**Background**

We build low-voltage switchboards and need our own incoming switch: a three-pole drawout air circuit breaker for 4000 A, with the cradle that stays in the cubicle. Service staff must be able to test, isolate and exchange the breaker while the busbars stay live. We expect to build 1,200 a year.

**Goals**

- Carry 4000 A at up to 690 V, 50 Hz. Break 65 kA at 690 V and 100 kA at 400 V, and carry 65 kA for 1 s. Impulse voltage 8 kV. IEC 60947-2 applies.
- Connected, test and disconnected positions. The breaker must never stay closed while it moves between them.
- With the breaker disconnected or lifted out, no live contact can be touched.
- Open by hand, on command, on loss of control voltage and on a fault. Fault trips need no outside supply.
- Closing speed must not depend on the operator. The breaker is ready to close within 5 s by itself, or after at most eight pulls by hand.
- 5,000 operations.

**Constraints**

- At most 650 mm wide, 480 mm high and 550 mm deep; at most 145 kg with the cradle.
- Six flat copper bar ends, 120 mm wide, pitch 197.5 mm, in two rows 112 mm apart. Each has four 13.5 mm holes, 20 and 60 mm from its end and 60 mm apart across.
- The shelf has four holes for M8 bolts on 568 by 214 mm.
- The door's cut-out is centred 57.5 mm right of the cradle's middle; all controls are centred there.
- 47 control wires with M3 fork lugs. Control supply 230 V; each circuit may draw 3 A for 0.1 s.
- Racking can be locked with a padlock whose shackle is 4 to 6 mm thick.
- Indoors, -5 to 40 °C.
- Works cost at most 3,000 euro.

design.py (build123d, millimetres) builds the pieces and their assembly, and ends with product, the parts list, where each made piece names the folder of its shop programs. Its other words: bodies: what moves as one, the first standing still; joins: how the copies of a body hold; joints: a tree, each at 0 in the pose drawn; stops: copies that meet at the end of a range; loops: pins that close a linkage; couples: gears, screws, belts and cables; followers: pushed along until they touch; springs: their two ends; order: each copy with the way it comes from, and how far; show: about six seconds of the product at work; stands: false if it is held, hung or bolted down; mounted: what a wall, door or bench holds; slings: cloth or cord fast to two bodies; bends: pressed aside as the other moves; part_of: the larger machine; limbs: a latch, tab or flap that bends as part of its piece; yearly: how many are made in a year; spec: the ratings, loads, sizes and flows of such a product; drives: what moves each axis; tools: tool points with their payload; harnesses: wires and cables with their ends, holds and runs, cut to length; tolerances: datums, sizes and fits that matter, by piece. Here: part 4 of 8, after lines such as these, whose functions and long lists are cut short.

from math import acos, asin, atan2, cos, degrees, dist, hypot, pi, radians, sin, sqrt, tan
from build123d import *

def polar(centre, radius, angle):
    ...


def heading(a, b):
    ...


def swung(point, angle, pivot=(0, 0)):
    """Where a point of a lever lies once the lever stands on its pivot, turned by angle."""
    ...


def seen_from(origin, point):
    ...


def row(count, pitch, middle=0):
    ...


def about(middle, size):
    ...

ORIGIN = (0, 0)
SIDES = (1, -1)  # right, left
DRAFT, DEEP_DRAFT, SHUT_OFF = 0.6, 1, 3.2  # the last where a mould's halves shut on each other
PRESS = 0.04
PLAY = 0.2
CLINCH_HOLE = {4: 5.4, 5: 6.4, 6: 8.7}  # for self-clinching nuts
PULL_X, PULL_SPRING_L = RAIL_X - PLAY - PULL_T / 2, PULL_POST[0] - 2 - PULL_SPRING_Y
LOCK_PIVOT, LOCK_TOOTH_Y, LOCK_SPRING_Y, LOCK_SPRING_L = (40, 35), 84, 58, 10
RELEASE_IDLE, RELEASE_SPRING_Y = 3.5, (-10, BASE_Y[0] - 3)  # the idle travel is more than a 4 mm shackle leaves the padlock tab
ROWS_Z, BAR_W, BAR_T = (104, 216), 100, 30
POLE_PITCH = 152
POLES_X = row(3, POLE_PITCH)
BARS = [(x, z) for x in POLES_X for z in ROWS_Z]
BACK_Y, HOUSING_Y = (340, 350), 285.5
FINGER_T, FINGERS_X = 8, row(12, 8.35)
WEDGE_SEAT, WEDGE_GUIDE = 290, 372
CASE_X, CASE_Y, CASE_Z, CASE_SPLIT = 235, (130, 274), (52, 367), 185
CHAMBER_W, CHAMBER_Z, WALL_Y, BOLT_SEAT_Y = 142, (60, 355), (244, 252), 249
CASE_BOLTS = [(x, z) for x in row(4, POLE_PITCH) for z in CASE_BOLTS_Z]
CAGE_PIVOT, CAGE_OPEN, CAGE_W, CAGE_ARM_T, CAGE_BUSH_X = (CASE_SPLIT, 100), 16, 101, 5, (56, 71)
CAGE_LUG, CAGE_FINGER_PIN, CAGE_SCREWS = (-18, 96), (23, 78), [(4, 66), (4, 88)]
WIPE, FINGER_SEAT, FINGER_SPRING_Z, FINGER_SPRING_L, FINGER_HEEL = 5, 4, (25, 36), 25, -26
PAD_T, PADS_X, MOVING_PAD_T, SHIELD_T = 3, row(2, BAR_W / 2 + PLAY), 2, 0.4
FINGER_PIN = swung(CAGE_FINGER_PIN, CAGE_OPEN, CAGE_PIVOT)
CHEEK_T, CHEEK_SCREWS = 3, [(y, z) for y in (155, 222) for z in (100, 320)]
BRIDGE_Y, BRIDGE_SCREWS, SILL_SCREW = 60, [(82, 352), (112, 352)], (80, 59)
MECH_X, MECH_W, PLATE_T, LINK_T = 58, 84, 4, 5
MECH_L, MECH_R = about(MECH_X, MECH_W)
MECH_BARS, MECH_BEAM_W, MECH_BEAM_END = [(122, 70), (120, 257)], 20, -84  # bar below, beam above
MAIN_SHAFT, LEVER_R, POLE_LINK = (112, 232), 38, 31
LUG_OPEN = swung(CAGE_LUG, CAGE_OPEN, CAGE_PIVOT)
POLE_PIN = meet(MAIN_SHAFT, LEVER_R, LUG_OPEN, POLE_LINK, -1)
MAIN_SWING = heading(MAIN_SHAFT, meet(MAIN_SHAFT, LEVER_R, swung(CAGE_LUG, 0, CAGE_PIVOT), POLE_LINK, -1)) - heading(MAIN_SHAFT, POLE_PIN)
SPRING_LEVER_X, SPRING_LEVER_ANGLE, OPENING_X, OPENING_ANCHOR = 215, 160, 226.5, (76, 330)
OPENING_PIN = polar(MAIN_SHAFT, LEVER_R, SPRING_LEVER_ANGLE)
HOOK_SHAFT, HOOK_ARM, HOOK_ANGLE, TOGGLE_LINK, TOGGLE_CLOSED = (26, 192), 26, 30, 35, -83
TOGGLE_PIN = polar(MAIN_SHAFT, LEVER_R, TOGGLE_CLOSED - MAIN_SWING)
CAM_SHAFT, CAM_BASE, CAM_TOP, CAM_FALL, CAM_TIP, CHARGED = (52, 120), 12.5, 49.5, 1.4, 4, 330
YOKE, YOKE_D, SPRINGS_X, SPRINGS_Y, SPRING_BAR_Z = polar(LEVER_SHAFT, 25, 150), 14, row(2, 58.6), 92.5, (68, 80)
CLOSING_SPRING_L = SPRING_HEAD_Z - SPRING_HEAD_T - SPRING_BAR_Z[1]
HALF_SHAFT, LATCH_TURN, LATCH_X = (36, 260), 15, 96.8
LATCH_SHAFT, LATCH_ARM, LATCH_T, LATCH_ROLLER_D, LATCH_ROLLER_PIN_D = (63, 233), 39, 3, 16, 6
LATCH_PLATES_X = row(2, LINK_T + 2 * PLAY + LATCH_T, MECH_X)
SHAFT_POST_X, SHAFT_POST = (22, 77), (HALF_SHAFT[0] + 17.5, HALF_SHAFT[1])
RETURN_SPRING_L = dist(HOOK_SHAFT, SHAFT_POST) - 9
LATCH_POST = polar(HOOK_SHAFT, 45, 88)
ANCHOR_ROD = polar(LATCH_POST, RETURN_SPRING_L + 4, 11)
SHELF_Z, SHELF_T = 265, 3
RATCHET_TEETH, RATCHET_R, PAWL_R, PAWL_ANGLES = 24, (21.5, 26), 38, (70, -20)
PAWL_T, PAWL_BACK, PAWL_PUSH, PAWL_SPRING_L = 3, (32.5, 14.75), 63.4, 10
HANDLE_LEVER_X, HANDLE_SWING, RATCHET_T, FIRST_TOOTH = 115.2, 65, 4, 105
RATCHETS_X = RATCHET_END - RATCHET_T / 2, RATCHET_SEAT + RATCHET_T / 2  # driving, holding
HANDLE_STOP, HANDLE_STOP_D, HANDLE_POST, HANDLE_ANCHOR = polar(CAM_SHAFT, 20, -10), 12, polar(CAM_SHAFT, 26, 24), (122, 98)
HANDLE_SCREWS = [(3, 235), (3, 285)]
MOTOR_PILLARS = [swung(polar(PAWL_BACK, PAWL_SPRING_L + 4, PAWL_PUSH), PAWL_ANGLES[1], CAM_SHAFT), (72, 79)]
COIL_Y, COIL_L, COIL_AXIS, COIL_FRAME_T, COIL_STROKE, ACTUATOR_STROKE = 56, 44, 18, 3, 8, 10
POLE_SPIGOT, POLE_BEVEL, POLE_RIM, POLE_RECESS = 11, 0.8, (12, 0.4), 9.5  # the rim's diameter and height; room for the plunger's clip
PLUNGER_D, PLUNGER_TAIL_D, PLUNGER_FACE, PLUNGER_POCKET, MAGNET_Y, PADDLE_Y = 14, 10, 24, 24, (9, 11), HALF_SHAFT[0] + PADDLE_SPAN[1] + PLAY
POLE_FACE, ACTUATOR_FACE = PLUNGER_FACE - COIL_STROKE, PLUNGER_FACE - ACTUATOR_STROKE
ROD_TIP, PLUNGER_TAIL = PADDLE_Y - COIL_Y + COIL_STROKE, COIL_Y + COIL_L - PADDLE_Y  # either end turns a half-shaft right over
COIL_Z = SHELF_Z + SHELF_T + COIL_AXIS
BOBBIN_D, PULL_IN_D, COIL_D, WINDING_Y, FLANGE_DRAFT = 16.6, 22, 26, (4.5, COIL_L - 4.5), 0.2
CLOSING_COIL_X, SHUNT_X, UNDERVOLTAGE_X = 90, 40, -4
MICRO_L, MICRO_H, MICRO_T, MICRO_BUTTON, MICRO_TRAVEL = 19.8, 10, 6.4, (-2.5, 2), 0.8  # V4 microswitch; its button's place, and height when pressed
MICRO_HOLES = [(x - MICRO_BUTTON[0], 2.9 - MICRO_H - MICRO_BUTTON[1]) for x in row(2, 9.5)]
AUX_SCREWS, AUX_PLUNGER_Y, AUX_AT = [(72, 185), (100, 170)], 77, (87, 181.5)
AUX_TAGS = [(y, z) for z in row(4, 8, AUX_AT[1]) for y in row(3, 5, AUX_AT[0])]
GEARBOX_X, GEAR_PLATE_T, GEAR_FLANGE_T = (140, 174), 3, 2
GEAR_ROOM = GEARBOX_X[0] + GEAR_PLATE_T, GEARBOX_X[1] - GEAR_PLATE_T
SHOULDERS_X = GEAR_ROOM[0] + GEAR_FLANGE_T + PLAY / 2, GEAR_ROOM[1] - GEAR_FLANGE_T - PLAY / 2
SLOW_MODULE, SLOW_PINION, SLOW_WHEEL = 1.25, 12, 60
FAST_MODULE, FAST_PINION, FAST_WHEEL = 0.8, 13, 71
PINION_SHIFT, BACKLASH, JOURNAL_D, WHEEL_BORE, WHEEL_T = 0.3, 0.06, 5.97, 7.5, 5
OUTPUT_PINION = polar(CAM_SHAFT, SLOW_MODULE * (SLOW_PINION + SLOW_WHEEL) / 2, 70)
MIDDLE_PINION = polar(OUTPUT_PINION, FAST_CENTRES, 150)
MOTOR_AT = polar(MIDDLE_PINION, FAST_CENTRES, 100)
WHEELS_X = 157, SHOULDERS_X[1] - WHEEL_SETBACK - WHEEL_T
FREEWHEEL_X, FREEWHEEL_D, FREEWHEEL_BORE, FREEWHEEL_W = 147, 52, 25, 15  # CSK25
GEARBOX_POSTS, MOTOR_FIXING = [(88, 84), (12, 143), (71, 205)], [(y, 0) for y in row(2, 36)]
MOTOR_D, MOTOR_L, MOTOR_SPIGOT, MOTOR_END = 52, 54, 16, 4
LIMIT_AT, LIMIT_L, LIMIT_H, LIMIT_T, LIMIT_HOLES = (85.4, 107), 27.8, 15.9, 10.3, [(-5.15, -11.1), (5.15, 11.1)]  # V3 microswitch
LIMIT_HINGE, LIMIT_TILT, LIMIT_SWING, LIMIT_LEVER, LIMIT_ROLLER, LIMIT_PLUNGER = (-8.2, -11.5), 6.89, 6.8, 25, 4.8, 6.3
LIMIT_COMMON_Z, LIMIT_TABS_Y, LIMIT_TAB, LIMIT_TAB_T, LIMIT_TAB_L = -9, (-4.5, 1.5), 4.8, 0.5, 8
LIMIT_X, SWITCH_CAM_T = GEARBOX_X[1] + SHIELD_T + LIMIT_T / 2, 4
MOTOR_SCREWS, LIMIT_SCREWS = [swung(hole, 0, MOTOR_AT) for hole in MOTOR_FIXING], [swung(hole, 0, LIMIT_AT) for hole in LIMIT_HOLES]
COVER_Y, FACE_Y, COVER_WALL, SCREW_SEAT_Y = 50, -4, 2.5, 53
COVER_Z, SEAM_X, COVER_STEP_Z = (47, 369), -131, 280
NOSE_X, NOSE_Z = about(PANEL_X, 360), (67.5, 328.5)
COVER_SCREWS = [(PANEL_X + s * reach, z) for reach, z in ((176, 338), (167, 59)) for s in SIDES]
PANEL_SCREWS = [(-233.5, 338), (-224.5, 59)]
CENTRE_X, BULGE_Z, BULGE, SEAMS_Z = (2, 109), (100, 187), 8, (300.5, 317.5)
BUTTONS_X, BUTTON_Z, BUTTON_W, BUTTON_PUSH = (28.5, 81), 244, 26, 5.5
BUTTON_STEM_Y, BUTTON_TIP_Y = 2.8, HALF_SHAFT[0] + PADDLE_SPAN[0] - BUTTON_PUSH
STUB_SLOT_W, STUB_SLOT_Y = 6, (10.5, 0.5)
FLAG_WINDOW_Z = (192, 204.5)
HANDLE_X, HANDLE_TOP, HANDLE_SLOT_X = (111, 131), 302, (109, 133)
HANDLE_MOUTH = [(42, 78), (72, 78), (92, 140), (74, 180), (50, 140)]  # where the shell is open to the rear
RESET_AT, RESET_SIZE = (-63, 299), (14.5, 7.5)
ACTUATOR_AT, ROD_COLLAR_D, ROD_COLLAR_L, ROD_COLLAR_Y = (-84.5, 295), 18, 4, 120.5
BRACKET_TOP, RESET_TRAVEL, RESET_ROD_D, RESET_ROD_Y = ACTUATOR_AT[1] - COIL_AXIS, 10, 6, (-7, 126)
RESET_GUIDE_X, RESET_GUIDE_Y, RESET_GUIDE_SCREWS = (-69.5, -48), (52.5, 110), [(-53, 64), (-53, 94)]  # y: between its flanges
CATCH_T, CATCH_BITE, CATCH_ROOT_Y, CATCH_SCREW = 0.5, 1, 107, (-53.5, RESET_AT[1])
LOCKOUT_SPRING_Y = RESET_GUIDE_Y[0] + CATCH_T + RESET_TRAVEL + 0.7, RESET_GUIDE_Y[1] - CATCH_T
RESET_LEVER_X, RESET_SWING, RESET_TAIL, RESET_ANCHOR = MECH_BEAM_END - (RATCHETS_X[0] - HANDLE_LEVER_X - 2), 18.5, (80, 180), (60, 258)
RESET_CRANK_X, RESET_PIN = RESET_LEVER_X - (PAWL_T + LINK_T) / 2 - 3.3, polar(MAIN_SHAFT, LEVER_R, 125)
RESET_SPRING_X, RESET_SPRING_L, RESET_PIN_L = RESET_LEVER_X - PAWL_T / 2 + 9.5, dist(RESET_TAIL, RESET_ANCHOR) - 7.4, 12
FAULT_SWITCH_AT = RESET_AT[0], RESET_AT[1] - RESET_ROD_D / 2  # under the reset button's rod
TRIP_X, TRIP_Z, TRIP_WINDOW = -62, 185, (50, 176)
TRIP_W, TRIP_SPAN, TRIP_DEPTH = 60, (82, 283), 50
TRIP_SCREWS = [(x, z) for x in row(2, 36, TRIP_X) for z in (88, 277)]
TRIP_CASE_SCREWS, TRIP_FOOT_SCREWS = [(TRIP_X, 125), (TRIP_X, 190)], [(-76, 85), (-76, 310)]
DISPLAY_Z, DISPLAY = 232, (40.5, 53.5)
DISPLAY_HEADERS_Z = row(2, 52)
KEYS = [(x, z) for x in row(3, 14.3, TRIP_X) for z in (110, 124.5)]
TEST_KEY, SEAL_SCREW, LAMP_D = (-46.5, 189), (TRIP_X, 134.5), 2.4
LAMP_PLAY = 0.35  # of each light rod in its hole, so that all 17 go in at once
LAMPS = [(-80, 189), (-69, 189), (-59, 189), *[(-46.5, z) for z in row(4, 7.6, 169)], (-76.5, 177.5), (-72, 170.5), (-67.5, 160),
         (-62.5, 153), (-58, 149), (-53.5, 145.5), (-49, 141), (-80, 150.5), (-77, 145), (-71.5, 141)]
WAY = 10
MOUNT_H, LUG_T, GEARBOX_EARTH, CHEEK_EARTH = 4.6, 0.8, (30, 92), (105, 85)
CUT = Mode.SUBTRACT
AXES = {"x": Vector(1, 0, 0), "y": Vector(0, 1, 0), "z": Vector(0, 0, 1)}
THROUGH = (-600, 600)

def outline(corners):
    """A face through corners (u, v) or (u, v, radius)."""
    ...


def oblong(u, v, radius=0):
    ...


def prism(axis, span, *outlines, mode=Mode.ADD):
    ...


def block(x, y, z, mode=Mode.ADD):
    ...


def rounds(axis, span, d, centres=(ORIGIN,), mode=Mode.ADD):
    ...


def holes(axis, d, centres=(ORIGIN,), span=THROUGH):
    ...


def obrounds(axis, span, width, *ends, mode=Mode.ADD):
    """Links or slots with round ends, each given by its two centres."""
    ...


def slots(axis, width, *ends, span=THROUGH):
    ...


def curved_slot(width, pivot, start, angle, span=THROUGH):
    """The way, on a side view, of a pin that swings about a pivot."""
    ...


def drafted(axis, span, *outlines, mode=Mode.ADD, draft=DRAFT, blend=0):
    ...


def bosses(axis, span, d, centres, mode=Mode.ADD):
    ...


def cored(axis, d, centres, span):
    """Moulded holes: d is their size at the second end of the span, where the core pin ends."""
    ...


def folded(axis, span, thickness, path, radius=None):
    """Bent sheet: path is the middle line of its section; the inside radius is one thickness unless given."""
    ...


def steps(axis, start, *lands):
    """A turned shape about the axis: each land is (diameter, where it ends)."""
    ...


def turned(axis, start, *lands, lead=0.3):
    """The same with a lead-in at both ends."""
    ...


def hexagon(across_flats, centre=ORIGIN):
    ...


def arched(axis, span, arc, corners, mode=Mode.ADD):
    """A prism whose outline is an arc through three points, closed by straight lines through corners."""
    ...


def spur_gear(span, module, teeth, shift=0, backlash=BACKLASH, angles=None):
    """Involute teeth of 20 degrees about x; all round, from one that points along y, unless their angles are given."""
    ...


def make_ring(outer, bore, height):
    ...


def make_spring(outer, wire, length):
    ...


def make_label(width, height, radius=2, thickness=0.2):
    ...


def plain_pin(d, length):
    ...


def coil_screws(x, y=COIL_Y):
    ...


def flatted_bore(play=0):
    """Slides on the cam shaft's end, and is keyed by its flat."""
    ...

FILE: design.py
def make_motor_pillar():
    """Its pocket seats the holding pawl's spring."""
    foot = MECH_R + PLATE_T
    with BuildPart() as pillar:
        turned("x", MECH_R, (8 + PRESS, foot), (12, GEARBOX_X[0]))
        holes("x", 6, span=(GEARBOX_X[0] - 13, GEARBOX_X[0]))
        holes("y", 5.3, [(RATCHETS_X[1], 0)], (-7, -4))
    return pillar.part


def make_handle_lever():
    span, stop = about(0, 4), seen_from(CAM_SHAFT, HANDLE_STOP)
    with BuildPart() as lever:
        rounds("x", span, 61)
        prism("x", span, [seen_from(CAM_SHAFT, c) for c in ((-5.2, 298, 2), (-5.2, 189), (24, 124), (78, 134), (73, 163, 5), (38, 186), (11.2, 213), (11.2, 298, 2))])
        holes("x", 16)
        holes("x", 8, [polar(ORIGIN, PAWL_R, PAWL_ANGLES[0])])
        holes("x", 4, [seen_from(CAM_SHAFT, HANDLE_POST)])
        holes("x", 3.2, [seen_from(CAM_SHAFT, p) for p in HANDLE_SCREWS])
        curved_slot(HANDLE_STOP_D + 0.1, ORIGIN, stop, -HANDLE_SWING)
    return lever.part


def round_handle_tip(span):
    top = HANDLE_TOP - CAM_SHAFT[1] + 0.1
    prism("y", THROUGH, oblong(span, (top - 300, top), 4.5), mode=Mode.INTERSECT)


def handle_form():
    corners = [(-8, HANDLE_TOP, 4), (-8, 187, 6), (17.5, 129, 20), (17.5, 93, 27), (46, 85.5), (64, 112), (76, 140), (77, 166, 8), (40, 190, 20), (14, 216, 20), (14, HANDLE_TOP, 4)]
    with BuildPart() as form:
        drafted("x", HANDLE_X, [seen_from(CAM_SHAFT, c) for c in corners])
        chamfer(form.faces().sort_by(Axis.X)[-1].edges(), 1.2)
        round_handle_tip((HANDLE_X[0] - 10, HANDLE_X[1] + 0.1))
    return form.part


def handle_mouth():
    """The opening for lever and pawls; its edges lean, so that the mould shuts on them."""
    with BuildPart() as mouth:
        drafted("x", (HANDLE_X[0], HANDLE_X[1] - 2.5), [seen_from(CAM_SHAFT, c) for c in HANDLE_MOUTH], draft=SHUT_OFF)
    return mouth.part


def make_handle():
    """A shell, open to the left, over lever, ratchet and pawl."""
    left, right = HANDLE_X
    shape = lambda corners: [seen_from(CAM_SHAFT, c) for c in corners]
    seat = polar(PAWL_BACK, PAWL_SPRING_L, PAWL_PUSH)
    screws = shape(HANDLE_SCREWS)
    with BuildPart() as handle:
        add(handle_form())
        round_handle_tip((left - 0.1, right + 10))
        drafted("x", (left, right - 2.5), shape([(-5.5, HANDLE_TOP - 2.5, 1.5), (-5.5, 187.5, 3.5), (20, 129.5, 22.5), (20, 95, 24.5), (70, 82), (90, 140), (77, 178), (70, 167.5),
                                                 (38.5, 188, 22.5), (11.5, 215, 22.5), (11.5, HANDLE_TOP - 2.5, 1.5)]), mode=CUT, blend=1)
        add(handle_mouth(), mode=CUT)
        bosses("x", (right - 2.5, HANDLE_LEVER_X + 2), 7, screws)
        cored("x", 2.2, screws, (HANDLE_LEVER_X + 2, right - 4))
        drafted("x", (right - 2.5, HANDLE_LEVER_X + 2.5), [swung(swung(c, PAWL_PUSH, seat), PAWL_ANGLES[0]) for c in oblong((0, 2), (-5, 5))])  # the pawl spring's seat
        drafted("x", (right - 1, right + 1.5), shape(oblong((2, 8), (259, 269), 1)))  # finger lug
        holes("x", 17)
    return handle.part


# Motor drive
def gearbox_plate(*top):
    with BuildPart() as plate:
        prism("x", about(0, GEAR_PLATE_T), [(4, 100, 10), (36, 70.5, 10), (86, 70.5, 10), (106, 88, 10), (106, 148, 10), *top])
        holes("x", 26, [CAM_SHAFT])
        holes("x", 10, [OUTPUT_PINION, MIDDLE_PINION])
        holes("x", 8, GEARBOX_POSTS)
    return plate.part


def make_inner_gearbox_plate():
    with BuildPart() as plate:
        add(gearbox_plate((81, 214, 10), (4, 214, 10)))
        holes("x", 6.6, MOTOR_PILLARS)
    return plate.part


def make_outer_gearbox_plate():
    with BuildPart() as plate:
        add(gearbox_plate((81, 214, 10), (55, 240, 10), (4, 240, 10)))
        for pillar, way in zip(MOTOR_PILLARS, (0, -90)):
            slots("x", 12, (pillar, polar(pillar, 20, way)))  # the fixing screws pass here
        holes("x", MOTOR_SPIGOT, [MOTOR_AT])
        holes("x", 4.5, MOTOR_SCREWS)
        holes("x", 4, [GEARBOX_EARTH])
        holes("x", 3, LIMIT_SCREWS)
    return plate.part


def make_gearbox_post():
    with BuildPart() as post:
        turned("x", GEARBOX_X[0], (8 + PRESS, GEAR_ROOM[0]), (10, GEAR_ROOM[1]), (7.97, GEARBOX_X[1] - PLAY))
        holes("x", 5, span=(GEARBOX_X[1] - 14, GEARBOX_X[1]))
    return post.part


def make_hub_bush():
    with BuildPart() as bush:
        turned("z", -GEAR_PLATE_T - 2, (26 + PRESS, 0), (30, GEAR_FLANGE_T))
        holes("z", 22)
    return bush.part


def make_drive_hub():
    """Slips over the cam shaft's flat; carries the freewheel and the switch cam."""
    seat, end = about(LIMIT_X, SWITCH_CAM_T)
    with BuildPart() as hub:
        turned("x", GEARBOX_X[0] - 2, (21.95, SHOULDERS_X[0]), (30, FREEWHEEL_X), (FREEWHEEL_BORE + PRESS / 2, FREEWHEEL_X + FREEWHEEL_W), (24, SHOULDERS_X[1]),
               (21.95, seat), (20 + PRESS, end))
        flatted_bore(0.1)  # loose, as hub and shaft each run in bushes of their own
    return hub.part


def make_freewheel():
    """Two rings, with sprags and balls under their shields."""
    with BuildPart() as freewheel:
        add(make_ring(FREEWHEEL_D, FREEWHEEL_BORE, FREEWHEEL_W))
        chamfer(freewheel.edges().filter_by(GeomType.CIRCLE), 0.6)
        with Locations((0, 0, 0), (0, 0, FREEWHEEL_W - 0.6)):
            add(make_ring(45, 32, 0.6), mode=CUT)
    return freewheel.part


def make_output_wheel():
    with BuildPart() as wheel:
        spur_gear((0, 8), SLOW_MODULE, SLOW_WHEEL, -PINION_SHIFT)
        holes("x", FREEWHEEL_D - PRESS / 2)
    return wheel.part


def make_reduction_wheel():
    with BuildPart() as wheel:
        spur_gear((0, WHEEL_T), FAST_MODULE, FAST_WHEEL, -PINION_SHIFT)
        holes("x", WHEEL_BORE)
        holes("x", 12, [polar(ORIGIN, 16, 72 * k) for k in range(5)])
    return wheel.part


def pinion_shaft(face, module, teeth, *lands):
    with BuildPart() as shaft:
        turned("x", GEARBOX_X[0] - 1, (JOURNAL_D, SHOULDERS_X[0]), *lands, (JOURNAL_D, GEARBOX_X[1] + 1))
        spur_gear(face, module, teeth, PINION_SHIFT)
    return shaft.part


OUTPUT_FACE, MIDDLE_FACE, MOTOR_FACE = (SHOULDERS_X[0], WHEELS_X[0] - 1), (WHEELS_X[0] + WHEEL_T, SHOULDERS_X[1]), about(WHEELS_X[0] + WHEEL_T / 2, 7)


def make_output_pinion():
    return pinion_shaft(OUTPUT_FACE, SLOW_MODULE, SLOW_PINION, (8.6, WHEELS_X[1]), (WHEEL_BORE + PRESS / 2, SHOULDERS_X[1]))


def make_middle_pinion():
    return pinion_shaft(MIDDLE_FACE, FAST_MODULE, FAST_PINION, (WHEEL_BORE + PRESS / 2, SHOULDERS_X[1]))


def make_motor_pinion():
    with BuildPart() as pinion:
        spur_gear(MOTOR_FACE, FAST_MODULE, FAST_PINION, PINION_SHIFT)
        holes("x", MOTOR_END)
    return pinion.part


def make_charging_motor():
    """Its mounting face lies on x = 0."""
    with BuildPart() as motor:
        steps("x", -2.5, (MOTOR_SPIGOT - 0.03, 0), (MOTOR_D, 7), (MOTOR_D - 1, 38), (MOTOR_D, MOTOR_L - 4), (18, MOTOR_L))
        rounds("z", about(0, MOTOR_D + 5), 9, [(44, 0)])  # brush caps
        holes("x", 6.1, span=(-3, MOTOR_L - 2))
        holes("x", 4, MOTOR_FIXING, (0, 7))
    return motor.part


def make_motor_shaft():
    with BuildPart() as shaft:
        steps("x", MOTOR_FACE[0], (MOTOR_END + PRESS / 2, MOTOR_FACE[1]), (6, GEARBOX_X[1] + MOTOR_L - 2.1))
    return shaft.part


def make_switch_cam():
    """Its lobe stops the motor some 7 degrees after the roller has passed the cam's peak, and lets go when the springs have closed the breaker."""
    span, rise, fall = about(0, SWITCH_CAM_T), 12 - CHARGED, -348
    with BuildPart() as cam:
        rounds("x", span, 32)
        arched("x", span, [polar(ORIGIN, 18.6, a) for a in (rise, (rise + fall) / 2, fall)], [polar(ORIGIN, 15, fall), polar(ORIGIN, 15, rise + 20)])
        holes("x", 20)
    return cam.part


def make_limit_switch():
    """Its side lies on z = 0; x runs along the body and y toward the lever."""
    mid, pin = LIMIT_T / 2, (LIMIT_HINGE[1], -LIMIT_HINGE[0])
    with BuildPart() as switch:
        with Locations((0, 0, mid)):
            Box(LIMIT_L, LIMIT_H, LIMIT_T)
        fillet(switch.edges().filter_by(Axis.Z), 1)
        with Locations(*[(pin[0], LIMIT_H / 2 + 0.2, z) for z in (1.2, LIMIT_T - 1.2)]):
            Box(3, 2, 2.4)  # ears that hold the lever's pin
        with Locations((*pin, mid)):
            Cylinder(0.8, LIMIT_T - 2, mode=CUT)
        with Locations(*[(z, -y, mid) for y, z in LIMIT_HOLES]):
            Cylinder(1.55, LIMIT_T, mode=CUT)
        with Locations((0, 0, LIMIT_T)):
            Box(14, 8, 0.5, mode=CUT)  # the sunk field for the ratings
        with Locations(Location((LIMIT_PLUNGER, LIMIT_H / 2, mid), (90, 0, 0))):
            Cylinder(2, 12, mode=CUT)
        with Locations((LIMIT_COMMON_Z, (1 - LIMIT_H - LIMIT_TAB_L) / 2, mid)):
            Box(LIMIT_TAB_T, LIMIT_TAB_L + 1, LIMIT_TAB)  # common
        with Locations(*[((LIMIT_L + LIMIT_TAB_L - 1) / 2, -y, mid) for y in LIMIT_TABS_Y]):
            Box(LIMIT_TAB_L + 1, LIMIT_TAB_T, LIMIT_TAB)  # normally closed, normally open
        with Locations(Location((LIMIT_COMMON_Z, 3 - LIMIT_H / 2 - LIMIT_TAB_L, mid), (0, 90, 0))):
            Cylinder(0.8, 3, mode=CUT)
        with Locations(Location((LIMIT_L / 2 + LIMIT_TAB_L - 3, 1.5, mid), (90, 0, 0))):
            Cylinder(0.8, 9, mode=CUT)
    return switch.part

def make_limit_switch_lever():
    """With its roller and plunger."""
    pin = (LIMIT_HINGE[1], -LIMIT_HINGE[0], LIMIT_T / 2)
    with BuildPart() as lever:
        with Locations(pin):
            Cylinder(0.7, LIMIT_T - 2.2)
        with Locations(Location(pin, (0, 0, LIMIT_TILT))):
            with Locations((LIMIT_LEVER / 2, 0.65, 0)):
                Box(LIMIT_LEVER, 0.5, 4.4)
            with Locations(*[(LIMIT_LEVER, 0.9 + LIMIT_ROLLER / 4, z) for z in row(2, 3.9)]):
                Box(3, LIMIT_ROLLER / 2 + 1, 0.5)  # cheeks
            with Locations((LIMIT_LEVER, 1.2 + LIMIT_ROLLER / 2, 0)):
                Cylinder(LIMIT_ROLLER / 2, 3.2)
                Cylinder(0.8, 5)
        with Locations(Location((LIMIT_PLUNGER, 10.85, pin[2]), (90, 0, 0))):
            Cylinder(1.5, 4, align=(Align.CENTER, Align.CENTER, Align.MIN))
    return lever.part


def make_switch_liner():
    with BuildPart() as liner:
        prism("x", (0, SHIELD_T), oblong((-10, 19), (-15, 18), 2))
        holes("x", 3.1, LIMIT_HOLES)
    return liner.part


# Auxiliary switch
AUX_TOP = polar(MAIN_SHAFT, LEVER_R, SPRING_LEVER_ANGLE + MAIN_SWING)[1] - 9 + 4  # the closed lever presses the plunger in by 4


def make_auxiliary_switch():
    with BuildPart() as switch:
        prism("x", (0, 30), oblong((66, 106), (163, 200), 2))
        prism("x", (30, 34), *[oblong(about(AUX_AT[0], 14), about(z, 1.5)) for z in row(5, 8, AUX_AT[1])],
              *[oblong(about(y, 2.8), about(z, 0.8)) for y, z in AUX_TAGS])
        holes("z", 6.1, [(CASE_X - SPRING_LEVER_X, AUX_PLUNGER_Y)], (AUX_TOP - 25, 200))
        holes("x", 4.5, AUX_SCREWS)
    return switch.part


def make_auxiliary_plunger():
    with BuildPart() as plunger:
        rounds("z", (-20, 0), 6)
    return plunger.part


# Microswitches, about the tip of the pressed button
def make_microswitch():
    offset, proud = MICRO_BUTTON
    with BuildPart() as switch:
        prism("z", (0, MICRO_T), oblong(about(-offset, MICRO_L), (-proud - MICRO_H, -proud), 0.5))
        holes("y", 4.1, [(0, MICRO_T / 2)], (-6, 0))
        holes("z", 2.3, MICRO_HOLES)
    return switch.part


def make_microswitch_button():
    with BuildPart() as button:
        rounds("y", (-5, 0), 4, [(0, MICRO_T / 2)])
        fillet(button.edges().sort_by(Axis.Y)[-1], 1.9)
    return button.part


# Releases: one solenoid serves all four; its axis is y, from the pole's end of the frame
def make_coil_frame():
    mid = COIL_FRAME_T / 2
    floor = mid - COIL_AXIS
    with BuildPart() as frame:
        folded("x", about(0, 28), COIL_FRAME_T, [(mid, 13), (mid, floor), (COIL_L - mid, floor), (COIL_L - mid, 13)], mid)
        prism("z", about(floor, COIL_FRAME_T), oblong(about(0, 42), about(COIL_L / 2, 12), 2))
        holes("y", POLE_SPIGOT, span=(0, COIL_FRAME_T))
        holes("y", PLUNGER_D + PLAY, span=(COIL_L - COIL_FRAME_T, COIL_L))
        holes("z", 3.4, coil_screws(0, 0))
    return frame.part


def make_bobbin():
    (front, rear), tube, rim, lean = WINDING_Y, BOBBIN_D / 2, COIL_D / 2 + 0.5, FLANGE_DRAFT
    first, last = COIL_FRAME_T, COIL_L - COIL_FRAME_T
    with BuildPart() as bobbin:
        with BuildSketch():
            add(outline([(0, first), (rim, first), (rim, front - lean), (tube, front), (tube, rear), (rim, rear + lean), (rim, last), (0, last)]))
        revolve(axis=Axis.Y)
        for end in (first, last):
            cored("y", PLUNGER_D + 0.15, [ORIGIN], (end, COIL_L / 2))
    return bobbin.part


def layers(inside, outside):
    with BuildPart() as winding:
        rounds("y", WINDING_Y, outside)
        holes("y", inside)
    return winding.part


def make_coil_winding():
    """Pulls the plunger in."""
    return layers(BOBBIN_D, PULL_IN_D)


def make_holding_winding():
    """Fine wire, which keeps it in. The closing magnet has none: it strikes once for each command, and falls back."""
    return layers(PULL_IN_D, COIL_D)


def make_actuator_winding():
    return layers(BOBBIN_D, COIL_D)


def coil_pole(length, rim=POLE_RIM):
    """The shoulder takes the plunger's blow, and the rim, rolled over the frame, its pull."""
    with BuildPart() as pole:
        steps("y", -rim[1], (rim[0], 0), (POLE_SPIGOT - PRESS, COIL_FRAME_T), (PLUNGER_D, length))
        chamfer(pole.edges().sort_by(Axis.Y)[-1], POLE_BEVEL)  # the narrower face holds harder
        holes("y", POLE_RECESS, span=(-rim[1], 0))
        holes("y", 4.1)
    return pole.part


def make_coil_pole():
    return coil_pole(POLE_FACE)


def make_actuator_pole():
    """Shorter by the magnet that holds the plunger in, and its shoe."""
    return coil_pole(MAGNET_Y[0])


def make_pole_shoe():
    """Gathers the magnet's flux into the plunger's rim, which it holds with 82 N, and keeps the blow off the magnet's edge."""
    with BuildPart() as shoe:
        rounds("z", (0, ACTUATOR_FACE - MAGNET_Y[1]), PLUNGER_D)
        chamfer(shoe.edges().sort_by(Axis.Z)[-1], POLE_BEVEL)
        holes("z", 4.5)
    return shoe.part


def make_plunger():
    """As it stands with the coil off. In the trip actuator its cone pushes the reset catch aside."""
    shoulder = COIL_L + ACTUATOR_STROKE
    with BuildPart() as plunger:
        turned("y", PLUNGER_FACE, (PLUNGER_D, shoulder), (PLUNGER_TAIL_D, PLUNGER_TAIL))
        with Locations(Plane((0, shoulder, 0), z_dir=AXES["y"])):
            Cone(PLUNGER_D / 2, PLUNGER_TAIL_D / 2, 2.5, align=(Align.CENTER, Align.CENTER, Align.MIN))
        holes("y", 3.97)
        holes("y", 7.5, span=(PLUNGER_FACE, PLUNGER_FACE + PLUNGER_POCKET))  # for its spring
    return plunger.part


def make_plunger_rod():
    """Not magnetic, so that it takes no flux past the gap."""
    with BuildPart() as rod:
        turned("y", ROD_TIP, (4, -0.7), (3.2, 0), (4, PLUNGER_FACE + PLUNGER_POCKET + 7), lead=0.8)
    return rod.part


PILLAR_L, PILLAR_STUD, RELEASE_BOARD, RELEASE_BOARD_HOLES = 35, 6, (42, 52), coil_screws(0, -COIL_L / 2)
RELEASE_BOARD_Z = SHELF_Z + SHELF_T + COIL_FRAME_T + PILLAR_L


def make_board_pillar():
    with BuildPart() as pillar:
        prism("z", (0, PILLAR_L), hexagon(5.5))
        rounds("z", (-PILLAR_STUD, 0), 3)
        holes("z", 3, span=(PILLAR_L - 7, PILLAR_L))
    return pillar.part


def make_release_board():
    with BuildPart() as board:
        prism("z", (0, 1.6), oblong(*[about(0, size) for size in RELEASE_BOARD], 2))
        holes("z", 3.2, RELEASE_BOARD_HOLES)
    return board.part


def make_rod_collar():
    with BuildPart() as collar:
        turned("z", 0, (ROD_COLLAR_D, ROD_COLLAR_L))
        holes("z", 3.97)
    return collar.part


def make_reset_lever():
    """As the breaker opens, the main shaft's pin lets it go, and under its spring its head pushes the actuator's plunger home with 60 N.
    As the breaker closes, the pin turns it clear of the plunger's stroke before the contacts touch."""
    span, pivot = about(0, PAWL_T), MECH_BARS[1]
    opened = seen_from(pivot, RESET_PIN)
    closed = swung(seen_from(pivot, swung(seen_from(MAIN_SHAFT, RESET_PIN), MAIN_SWING, MAIN_SHAFT)), -RESET_SWING)
    along = heading(opened, closed)
    knee, toe = polar(opened, 10.5, along + 90), polar(polar(closed, 2, along), 8.9, along + 90)
    tail = seen_from(pivot, RESET_TAIL)
    with BuildPart() as lever:
        rounds("x", span, 16)
        obrounds("x", span, 10, (ORIGIN, knee), (knee, toe), (toe, tail))
        obrounds("x", span, 7, ((-6, 0), seen_from(pivot, (ROD_COLLAR_Y - 3.5, ACTUATOR_AT[1] + 1))))
        holes("x", 8.1)
        holes("x", 4, [tail])
    return lever.part


def make_reset_spring():
    return make_spring(10, 1.3, RESET_SPRING_L)


def make_reset_pin():
    return plain_pin(8.1 + PRESS, RESET_PIN_L)


def make_reset_button():
    """It springs out on a fault trip, and holds the breaker tripped until it is pressed. It never touches the plunger, so holding it in hinders no trip."""
    wide, high = RESET_SIZE
    with BuildPart() as button:
        drafted("y", (12, -9), oblong(about(0, wide), about(0, high), 1.2))
        drafted("y", (12, RESET_ROD_Y[0]), *[oblong(about(x, 2.4), about(0, high - 3)) for x in row(2, 9.4)], mode=CUT)
        cored("y", 4.05, [ORIGIN], (12, RESET_ROD_Y[0]))
    return button.part


def make_reset_rod():
    """Grooved for the catch, with 1 mm to spare when it is pressed home, and for the clip that seats its spring."""
    shoulder, catch, clip = PADDLE_Y + RESET_TRAVEL + ROD_COLLAR_L, RESET_GUIDE_Y[0] + CATCH_T, LOCKOUT_SPRING_Y[0]
    with BuildPart() as rod:
        turned("y", RESET_ROD_Y[0], (4, shoulder), (RESET_ROD_D, catch - 1.5), (RESET_ROD_D - 2 * CATCH_BITE, catch), (RESET_ROD_D, clip - 0.75), (5, clip),
               (RESET_ROD_D, RESET_ROD_Y[1]))
    return rod.part


def make_reset_guide():
    front, rear, floor, top = RESET_GUIDE_Y[0] - 1, RESET_GUIDE_Y[1] + 1, BRACKET_TOP + 1, RESET_AT[1] + 8
    with BuildPart() as guide:
        folded("x", RESET_GUIDE_X, 2, [(front, top), (front, floor), (rear, floor), (rear, top)])
        prism("z", THROUGH, oblong(about(ACTUATOR_AT[0], 44), about(COIL_Y + COIL_L / 2, 14), 2), mode=CUT)  # round the actuator's foot
        holes("y", RESET_ROD_D + PLAY, [RESET_AT])
        holes("y", 3, [CATCH_SCREW], about(rear, 2))
        holes("z", 3.2, RESET_GUIDE_SCREWS)
    return guide.part


def make_reset_catch():
    """A leaf, bent 3 mm further than it sits, whose eye lies in the rod's groove; its free end stands before the plunger's cone."""
    front, rear, side = RESET_GUIDE_Y[0] + CATCH_T / 2, RESET_GUIDE_Y[1] - CATCH_T / 2, RESET_GUIDE_X[1]
    eye, (x, z) = RESET_ROD_D + 2, RESET_AT
    with BuildPart() as leaf:
        folded("z", about(z, 16), CATCH_T, [(ACTUATOR_AT[0] + PLUNGER_TAIL_D / 2 + PLAY, front), (side, front), (side, rear), (RESET_GUIDE_X[0], rear)], 4 * CATCH_T)
        holes("y", eye, [(x - (eye - RESET_ROD_D) / 2 - CATCH_BITE, z)], about(front, CATCH_T))
        holes("y", RESET_ROD_D + PLAY, [RESET_AT], about(rear, CATCH_T))
        holes("y", 3.2, [CATCH_SCREW], about(rear, CATCH_T))
    return leaf.part


def make_lockout_spring():
    return make_spring(7.6, 0.6, LOCKOUT_SPRING_Y[1] - LOCKOUT_SPRING_Y[0])


# Trip unit
BOARD_Y, KEY_MAT_Y, KEY_SKIN, LEADS_Z, MAINS_AT = 9, 6.1, 0.7, 157, (-47, 217)


def lead_window(room):
    return oblong(about(TRIP_X, 16 + 2 * room), about(LEADS_Z, 36 + 2 * room), 4 + room)


def make_trip_case():
    """Open to the front; collars at the back guard the leads from the bracket's edge"""
    floor, seat = TRIP_DEPTH - 2, BOARD_Y + 1.6
    posts = [oblong(about(x, 7.6), about(z + (0.8 if z > TRIP_Z else -0.8), 9), 1) for x, z in TRIP_SCREWS]
    with BuildPart() as case:
        drafted("y", (3, TRIP_DEPTH), oblong(about(TRIP_X, TRIP_W), TRIP_SPAN, 3))
        drafted("y", (3, floor), oblong(about(TRIP_X, TRIP_W - 4), (TRIP_SPAN[0] + 2, TRIP_SPAN[1] - 2), 1.5), mode=CUT, blend=0.6)
        drafted("y", (floor, 21), *posts)
        bosses("y", (21, seat), 5.6, TRIP_SCREWS)  # the board's seats, each tied to the wall by a rib
        drafted("y", (21, seat), *[oblong(about(x, 3), about(z + (3.2 if z > TRIP_Z else -3.2), 3)) for x, z in TRIP_SCREWS])
        drafted("y", (floor, seat), *[oblong(about(x, 4), about(z, 2.2)) for x in row(2, TRIP_W - 7, TRIP_X) for z in row(4, 42, TRIP_Z - 5)])  # ribs under its edges
        cored("y", 4, TRIP_SCREWS, (TRIP_DEPTH, 23))
        cored("y", 2.2, TRIP_SCREWS, (seat, 21.5))
        drafted("y", (TRIP_DEPTH, TRIP_DEPTH + 4), lead_window(1.6))
        drafted("y", (floor, TRIP_DEPTH + 4), lead_window(0), mode=CUT)
        bosses("y", (TRIP_DEPTH, TRIP_DEPTH + 4), 19.2, [MAINS_AT])
        cored("y", 16, [MAINS_AT], (floor, TRIP_DEPTH + 4))
        holes("y", 4.5, TRIP_CASE_SCREWS)
    return case.part


def make_trip_face():
    wide, high = TRIP_WINDOW
    front = FACE_Y + 1
    with BuildPart() as face:
        prism("y", (1, 3), oblong(about(TRIP_X, TRIP_W), TRIP_SPAN, 3))
        drafted("y", (1, front), oblong(about(TRIP_X, wide - 1), about(TRIP_Z, high - 1), 1))
        drafted("y", (3, front + 2), oblong(about(TRIP_X, wide - 4), about(TRIP_Z, high - 5), 1), mode=CUT, blend=0.5)
        bosses("y", (3, BOARD_Y), 6.5, TRIP_SCREWS)
        cored("y", 3.1, TRIP_SCREWS, (BOARD_Y, 1))
        prism("y", THROUGH, oblong(about(TRIP_X, DISPLAY[0]), about(DISPLAY_Z, DISPLAY[1])), *[oblong(about(x, 11.4), about(z, 11.4), 2) for x, z in KEYS], mode=CUT)
        holes("y", LAMP_D, LAMPS)
        bosses("y", (front + 2, KEY_MAT_Y), 10.6, [TEST_KEY])
        cored("y", 7.3, [TEST_KEY], (KEY_MAT_Y, front))
        bosses("y", (front + 2, 4), 6, [SEAL_SCREW])
        holes("y", 1.8, [SEAL_SCREW])
    return face.part


def make_keypad():
    """Each key hangs in a thin skin over its switch."""
    with BuildPart() as pad:
        prism("y", (KEY_MAT_Y, BOARD_Y), oblong(about(TRIP_X, 44), (102.3, 132.2), 2))
        drafted("y", (KEY_MAT_Y, FACE_Y + 1.2), *[oblong(about(x, 11), about(z, 11), 2) for x, z in KEYS])
        prism("y", (KEY_MAT_Y + KEY_SKIN, BOARD_Y), *[oblong(about(x, 13), about(z, 13), 3) for x, z in KEYS], mode=CUT)
    return pad.part


def make_test_key():
    with BuildPart() as key:
        rounds("y", (KEY_MAT_Y, BOARD_Y), 11.4)
        bosses("y", (KEY_MAT_Y, FACE_Y + 0.7), 7.1, [ORIGIN])
        cored("y", 9, [ORIGIN], (BOARD_Y, KEY_MAT_Y + KEY_SKIN))
    return key.part


def make_light_guide():
    """A clear rod from each lamp on the board to its hole in the face."""
    front, web = FACE_Y + 1, (FACE_Y + 3, FACE_Y + 4.5)
    with BuildPart() as guide:
        prism("y", web, [(-83, 138.5, 1), (-43, 138.5, 1), (-43, 182.8, 1), (-54, 182.8, 1), (-54, 192, 1), (-83, 192, 1)])
        rounds("y", (front, web[0]), LAMP_D - LAMP_PLAY, LAMPS)
        bosses("y", (web[1], BOARD_Y - 1.5), LAMP_D, LAMPS)
    return guide.part


def make_key_cover():
    with BuildPart() as cover:
        prism("y", (-1.5, 0), oblong(about(TRIP_X, 48), (98, 136), 1))
        rounds("y", (-1.5, 0), 10, [SEAL_SCREW])
        holes("y", 2.4, [SEAL_SCREW])
        prism("y", THROUGH, oblong(about(KEYS[0][0], 5), about(133.5, 2), 0.5), mode=CUT)  # nail slot
    return cover.part


def make_trip_board():
    """About the middle of the cover's window."""
    with BuildPart() as board:
        prism("z", (0, 1.6), oblong(about(0, TRIP_W - 6), (TRIP_SPAN[0] + 3 - TRIP_Z, TRIP_SPAN[1] - 3 - TRIP_Z), 1))
        holes("z", 3.2, [seen_from((TRIP_X, TRIP_Z), p) for p in TRIP_SCREWS])
    return board.part


def make_display():
    with BuildPart() as display:
        block(about(0, DISPLAY[0] + 3), (FACE_Y + 3, 4), about(0, DISPLAY[1] + 5))
        block(about(0, DISPLAY[0] - 0.4), (FACE_Y + 1.4, FACE_Y + 3), about(0, DISPLAY[1] - 0.4))
        prism("y", (4, BOARD_Y), *[oblong(about(0, 25), about(z, 2.5)) for z in DISPLAY_HEADERS_Z])  # pin headers
    return display.part


def make_trip_bracket():
    """Stands on the pole case, clear of the main shaft, and carries the trip actuator"""
    front, back, top, eye = TRIP_DEPTH + 1, CASE_Y[0] - 1, BRACKET_TOP - 1, RESET_ANCHOR[1]
    with BuildPart() as bracket:
        folded("x", about(RESET_AT[0], 46), 2, [(back, 79), (back, 95), (front, 95), (front, top), (back, top), (back, TRIP_FOOT_SCREWS[1][1] + 7)])
        prism("z", about(top, 2), oblong(about(ACTUATOR_AT[0], 44), about(COIL_Y + COIL_L / 2, 40), 3))
        block((-100, RESET_SPRING_X + 5), about(front, 2), about(eye + 2, 16), CUT)
        folded("z", about(eye + 2, 12), 2, [(RESET_SPRING_X + 6, front), (RESET_SPRING_X, front), (RESET_SPRING_X, RESET_ANCHOR[0] + 7)])  # the reset spring's lug
        holes("x", 4, [RESET_ANCHOR])
        holes("y", CLINCH_HOLE[4], TRIP_CASE_SCREWS)
        holes("y", 4.5, TRIP_FOOT_SCREWS)
        prism("y", THROUGH, lead_window(2), mode=CUT)
        slots("y", 20, (MAINS_AT, (0, MAINS_AT[1])))
        holes("z", 3, coil_screws(ACTUATOR_AT[0]) + RESET_GUIDE_SCREWS, about(top, 2))
        holes("y", 2, [swung(hole, 0, FAULT_SWITCH_AT) for hole in MICRO_HOLES], about(back, 2))
    return bracket.part


# Front
def flange_outline(inset, edge, step, seam):
    """The flat part of the cover or the panel: it is wider above the rails."""
    out = inset if edge < 0 else -inset
    bottom, top = COVER_Z[0] + inset, COVER_Z[1] - inset
    return [(seam - out, bottom), (step + out, bottom), (step + out, COVER_STEP_Z + inset, 1), (edge + out, COVER_STEP_Z + inset), (edge + out, top), (seam - out, top)]


def screw_wells(centres):
    bosses("y", (COVER_Y + COVER_WALL, SCREW_SEAT_Y + COVER_WALL), 15, centres)
    bosses("y", (SCREW_SEAT_Y + COVER_WALL, BRIDGE_Y), 10.5, centres)
    bosses("y", (COVER_Y, SCREW_SEAT_Y), 11, centres, CUT)
    cored("y", 5.5, centres, (BRIDGE_Y, SCREW_SEAT_Y))


def stub_slots():
    """Under each button, from behind: the stub of its gate runs free here"""
    foot = BUTTON_Z - BUTTON_W / 2
    with BuildPart() as room:
        drafted("y", STUB_SLOT_Y, *[oblong(about(x, STUB_SLOT_W), (foot - 4, foot + 0.5)) for x in BUTTONS_X], draft=SHUT_OFF)
    return room.part


def make_front_cover():
    wall, inside, sunk = COVER_WALL, FACE_Y + COVER_WALL, FACE_Y + 1.2
    slot_l, slot_r = HANDLE_SLOT_X
    top = NOSE_Z[1]
    handle_slot = lambda w: [(slot_l - w, 71.5 - w, 2), (slot_r + w, 71.5 - w, 2), (slot_r + w, 257 - w, 1), (149.5 + w, 257 - w, 5 + w), (149.5 + w, 309.5 + w, 5 + w),
                             (slot_l - w, 309.5 + w, 5 + w)]
    buttons = lambda w: [oblong(about(x, BUTTON_W + 2 * w), about(BUTTON_Z, BUTTON_W + 2 * w), 2 + w) for x in BUTTONS_X]
    flags = lambda w: oblong((12 - w, 99 + w), (188.5 - w, 209.5 + w), 1)
    with BuildPart() as cover:
        drafted("y", (BRIDGE_Y, COVER_Y), flange_outline(0, 246, 240, SEAM_X))
        drafted("y", (COVER_Y, FACE_Y), oblong(NOSE_X, NOSE_Z, 5), draft=DEEP_DRAFT)
        drafted("y", (BRIDGE_Y, COVER_Y + wall), flange_outline(wall, 246, 240, SEAM_X), mode=CUT)
        drafted("y", (COVER_Y + wall, inside), oblong((NOSE_X[0] + wall, NOSE_X[1] - wall), (NOSE_Z[0] + wall, top - wall), 2.5), mode=CUT, draft=DEEP_DRAFT)
        prism("x", (NOSE_X[0] + 2, NOSE_X[1] - 2), [(inside - 1, top - 10.5), (FACE_Y + 10, top - 2), (inside - 1, top - 2)])
        prism("x", THROUGH, [(FACE_Y - 1, top - 9.5), (FACE_Y + 9.5, top + 1), (FACE_Y - 1, top + 1)], mode=CUT)  # bevelled brow
        prism("y", (FACE_Y, FACE_Y + 0.8), *[oblong(NOSE_X, about(z, 1.2)) for z in SEAMS_Z], mode=CUT)
        drafted("y", (FACE_Y + 1, FACE_Y - 1), handle_slot(wall))  # bead round the handle
        prism("y", (inside, sunk + wall), oblong((CENTRE_X[0] - wall, CENTRE_X[1]), (NOSE_Z[0] + wall, SEAMS_Z[0] + wall)))
        prism("y", (FACE_Y - 1, sunk), oblong(CENTRE_X, (NOSE_Z[0], SEAMS_Z[0])), mode=CUT)  # sunk middle field
        crown = sum(BULGE_Z) / 2
        arched("x", CENTRE_X, [(sunk, BULGE_Z[0]), (FACE_Y - BULGE, crown), (sunk, BULGE_Z[1])], [])  # room for the cam
        arched("x", (CENTRE_X[0] + wall, CENTRE_X[1] - wall), [(sunk + wall, BULGE_Z[0]), (inside - BULGE, crown), (sunk + wall, BULGE_Z[1])], [], CUT)
        drafted("y", (inside, 38), handle_slot(wall))
        block((100, 160), (20.5, 40), (222, 320), CUT)
        drafted("y", (FACE_Y - 1, 18), handle_slot(0), mode=CUT)
        drafted("y", (18, 39), oblong((slot_l + 0.25, slot_r - 0.25), (71.75, HANDLE_TOP + 1), 1.8), mode=CUT)
        drafted("y", (inside, 10.5), *buttons(2))
        drafted("y", (FACE_Y, 8), *buttons(0.3), mode=CUT)
        holes("y", 6.2, [(x, BUTTON_Z) for x in BUTTONS_X])
        add(stub_slots(), mode=CUT)
        prism("y", (inside, FACE_Y + 5), flags(wall))
        drafted("y", (FACE_Y, FACE_Y + 3), flags(0), mode=CUT)
        prism("y", (FACE_Y, 2), *[oblong(about(x, BUTTON_W), FLAG_WINDOW_Z) for x in BUTTONS_X],
              oblong(about(TRIP_X, TRIP_WINDOW[0]), about(TRIP_Z, TRIP_WINDOW[1]), 1),
              oblong(about(RESET_AT[0], RESET_SIZE[0] + 0.8), about(RESET_AT[1], RESET_SIZE[1] + 0.8), 1.5), mode=CUT)
        screw_wells(COVER_SCREWS)
    return cover.part


def make_left_panel():
    with BuildPart() as panel:
        drafted("y", (BRIDGE_Y, COVER_Y), flange_outline(0, -251, -240, SEAM_X - 0.4))
        drafted("y", (BRIDGE_Y, COVER_Y + COVER_WALL), flange_outline(COVER_WALL, -251, -240, SEAM_X - 0.4), mode=CUT)
        screw_wells(PANEL_SCREWS)
    return panel.part


def make_push_button():
    with BuildPart() as button:
        drafted("y", (8 - BUTTON_PUSH, FACE_Y - 1), oblong(about(0, BUTTON_W), about(0, BUTTON_W), 2))
        chamfer(button.faces().sort_by(Axis.Y)[0].edges(), 0.6)
        drafted("y", (8 - BUTTON_PUSH, FACE_Y + 1.5), oblong(about(0, BUTTON_W - 4), about(0, BUTTON_W - 4), 1), mode=CUT, blend=0.6)
        bosses("y", (FACE_Y + 1.5, BUTTON_STEM_Y), 6.2, [ORIGIN])
        steps("y", BUTTON_STEM_Y, (6, 10.5), (5, 11.25), (6, BUTTON_TIP_Y))
        drafted("y", (HALF_SHAFT[0], FACE_Y + 1.5), *[oblong((a * 0.8, a * 4), (b * 0.8, b * 4)) for a in SIDES for b in SIDES], mode=CUT)  # leaves four ribs
        with Locations((0, FACE_Y - 1 + 0.7 - 60, 0)):
            Sphere(60, mode=CUT)  # finger dish
    return button.part


# Coil springs, labels and the like
def make_lock_spring():
    return make_spring(4, 0.5, LOCK_SPRING_L)


def make_release_spring():
    return make_spring(11, 0.7, RELEASE_SPRING_Y[1] - RELEASE_SPRING_Y[0])


def make_pull_spring():
    return make_spring(5, 0.6, PULL_SPRING_L)


def make_wedge_spring():
    return make_spring(10, 1, BACK_Y[0] - WEDGE_SEAT)


def make_terminal_marker():
    return make_label(24 * WAY, 7.5, 0.5)


def make_contact_spring():
    return make_spring(7, 1.1, FINGER_SPRING_L)


def make_connector_marker():
    return make_label(245, 18, 0.5)


def make_opening_spring():
    return make_spring(14, 2, dist(OPENING_PIN, OPENING_ANCHOR) - 8)


def make_closing_spring():
    return make_spring(24, 4.5, CLOSING_SPRING_L)


def make_return_spring():
    return make_spring(5, 0.5, RETURN_SPRING_L)


def make_pawl_spring():
    return make_spring(5, 0.45, PAWL_SPRING_L)


def make_handle_spring():
    return make_spring(8, 1, dist(HANDLE_POST, HANDLE_ANCHOR) - 4)


def make_plunger_spring():
    return make_spring(7.2, 0.6, PLUNGER_POCKET + COIL_STROKE)


def make_undervoltage_spring():
    """44 N pulled in: 1.1 N m on the trip half-shaft, which needs 0.55."""
    return make_spring(7.2, 1, PLUNGER_POCKET + COIL_STROKE)


def make_actuator_spring():
    """46 N held: 1.6 N m on the trip half-shaft, and 1 as the hook lets go."""
    return make_spring(7.2, 1, PLUNGER_POCKET)


def make_button_spring():
    return make_spring(10, 0.7, 10.5)


def make_tie_mount():
    with BuildPart() as mount:
        prism("z", (0, 2), oblong(about(0, 19), about(0, 19), 2))
        block(about(0, 9), about(0, 9), (2, MOUNT_H))
        for axis in "xy":
            prism(axis, THROUGH, oblong(about(0, 4), (2, 3.5)), mode=CUT)
    return mount.part


def make_rating_label():
    return make_label(60, 129)


def make_wiring_label():
    return make_label(149, 30)


def make_frame_label():
    return make_label(28, 13)


# Places
RIGHT, LEFT, BACK, FRONT, UP, DOWN = (1, 0, 0), (-1, 0, 0), (0, 1, 0), (0, -1, 0), (0, 0, 1), (0, 0, -1)
HERE = [Location()]


def laid(x, point, angle=0):
    return Pos(x, *point) * Rot(angle, 0, 0)


def upright(y, point, angle=0):
    return Pos(point[0], y, point[1]) * Rot(0, -angle, 0)


def facing(way, x, y, z):
    """The piece's z points that way; an E-clip placed so is open toward the back or downward."""
    return Location(Plane((x, y, z), x_dir=DOWN if way[1] else BACK, z_dir=way))


def aimed(x, start, target, gap):
    return laid(x, polar(start, gap, heading(start, target)), heading(start, target) - 90)


def meshed(x, wheel, pinion, teeth):
    """A wheel that turns a gap to its pinion."""
    return laid(x, wheel, heading(wheel, pinion) + 180 / teeth)


def in_gearbox(points):
    return [facing(way, x, *point) for way, x in zip((RIGHT, LEFT), GEAR_ROOM) for point in points]


def on_sides(x, points, outward=1):
    return [facing((s * outward, 0, 0), s * x, *point) for s in SIDES for point in points]


def on_front(y, points):
    return [facing(FRONT, x, y, z) for x, z in points]


def on_back(y, points):
    return [facing(BACK, x, y, z) for x, z in points]


def on_top(z, points):
    return [Pos(x, y, z) for x, y in points]


BAR_FACES = [upright(0, bar, turn) * Pos(0, 0, BAR_T / 2) for turn in (0, 180) for bar in BARS]
MECH_BOLTS = [(POLE_PITCH / 2, MECH_BARS[0][1]), *[(x, MECH_BARS[1][1]) for x in row(2, POLE_PITCH)]]
NUTTED_BOLTS = [bolt for bolt in CASE_BOLTS if bolt not in MECH_BOLTS]
CAGES = [laid(x, CAGE_PIVOT, CAGE_OPEN) for x in POLES_X]
FINGERS = [laid(x + dx, FINGER_PIN, CAGE_OPEN - WIPE) for x in POLES_X for dx in FINGERS_X]
FINGER_SEATS = [(CAGE_FINGER_PIN[0] + FINGER_SEAT, CAGE_FINGER_PIN[1] + z) for z in FINGER_SPRING_Z]
TRANSFORMERS = [Pos(x, WALL_Y[1], ROWS_Z[0]) for x in POLES_X]
CHEEK_FACE = CASE_X + CHEEK_T
BESIDE = LINK_T + PLAY
LINK_PINS = [*[(x, LUG_OPEN) for x in POLES_X], *[(x, POLE_PIN) for x in POLES_X], (MECH_X, TOGGLE_PIN)]
MAIN_LEVERS = [*[(x, POLE_PIN) for x in POLES_X], *[(MECH_X + s * BESIDE, TOGGLE_PIN) for s in SIDES], *[(s * SPRING_LEVER_X, OPENING_PIN) for s in SIDES],
               (RESET_CRANK_X, RESET_PIN)]
CLOSING_SPRINGS = [(MECH_X + x, SPRINGS_Y) for x in SPRINGS_X]
RETURN_SPRINGS = [(LATCH_X - 6.5, LATCH_POST, ANCHOR_ROD), *[(x, SHAFT_POST, HOOK_SHAFT) for x in SHAFT_POST_X]]
HOOK_SPRING_X = LATCH_PLATES_X[0] + LATCH_T / 2 - 9.5
PAWL_PIVOTS = [polar(CAM_SHAFT, PAWL_R, angle) for angle in PAWL_ANGLES]
PAWL_SPRINGS = [[swung(polar(PAWL_BACK, reach, PAWL_PUSH), angle, CAM_SHAFT) for reach in (0, PAWL_SPRING_L)] for angle in PAWL_ANGLES]
HANDLE_SPRING_X = 108.5
# Closing magnet and shunt release push with their pins; undervoltage release and trip actuator, turned round, with their sprung tails.
COILS = [Pos(CLOSING_COIL_X, COIL_Y, COIL_Z), Pos(SHUNT_X, COIL_Y, COIL_Z),
         *[Pos(x, COIL_Y + COIL_L, z) * Rot(0, 0, 180) for x, z in ((UNDERVOLTAGE_X, COIL_Z), ACTUATOR_AT)]]
RELEASE_BOARDS = [Pos(x, COIL_Y + COIL_L / 2, RELEASE_BOARD_Z) for x in (CLOSING_COIL_X, SHUNT_X, UNDERVOLTAGE_X)]
PLUNGERS = [*COILS[:3], COILS[3] * Pos(0, -ACTUATOR_STROKE, 0)]
STROKES = [*[COIL_STROKE] * 3, ACTUATOR_STROKE]
POLE_FACES = [coil * facing(BACK, 0, PLUNGER_FACE - stroke, 0) for coil, stroke in zip(COILS, STROKES)]
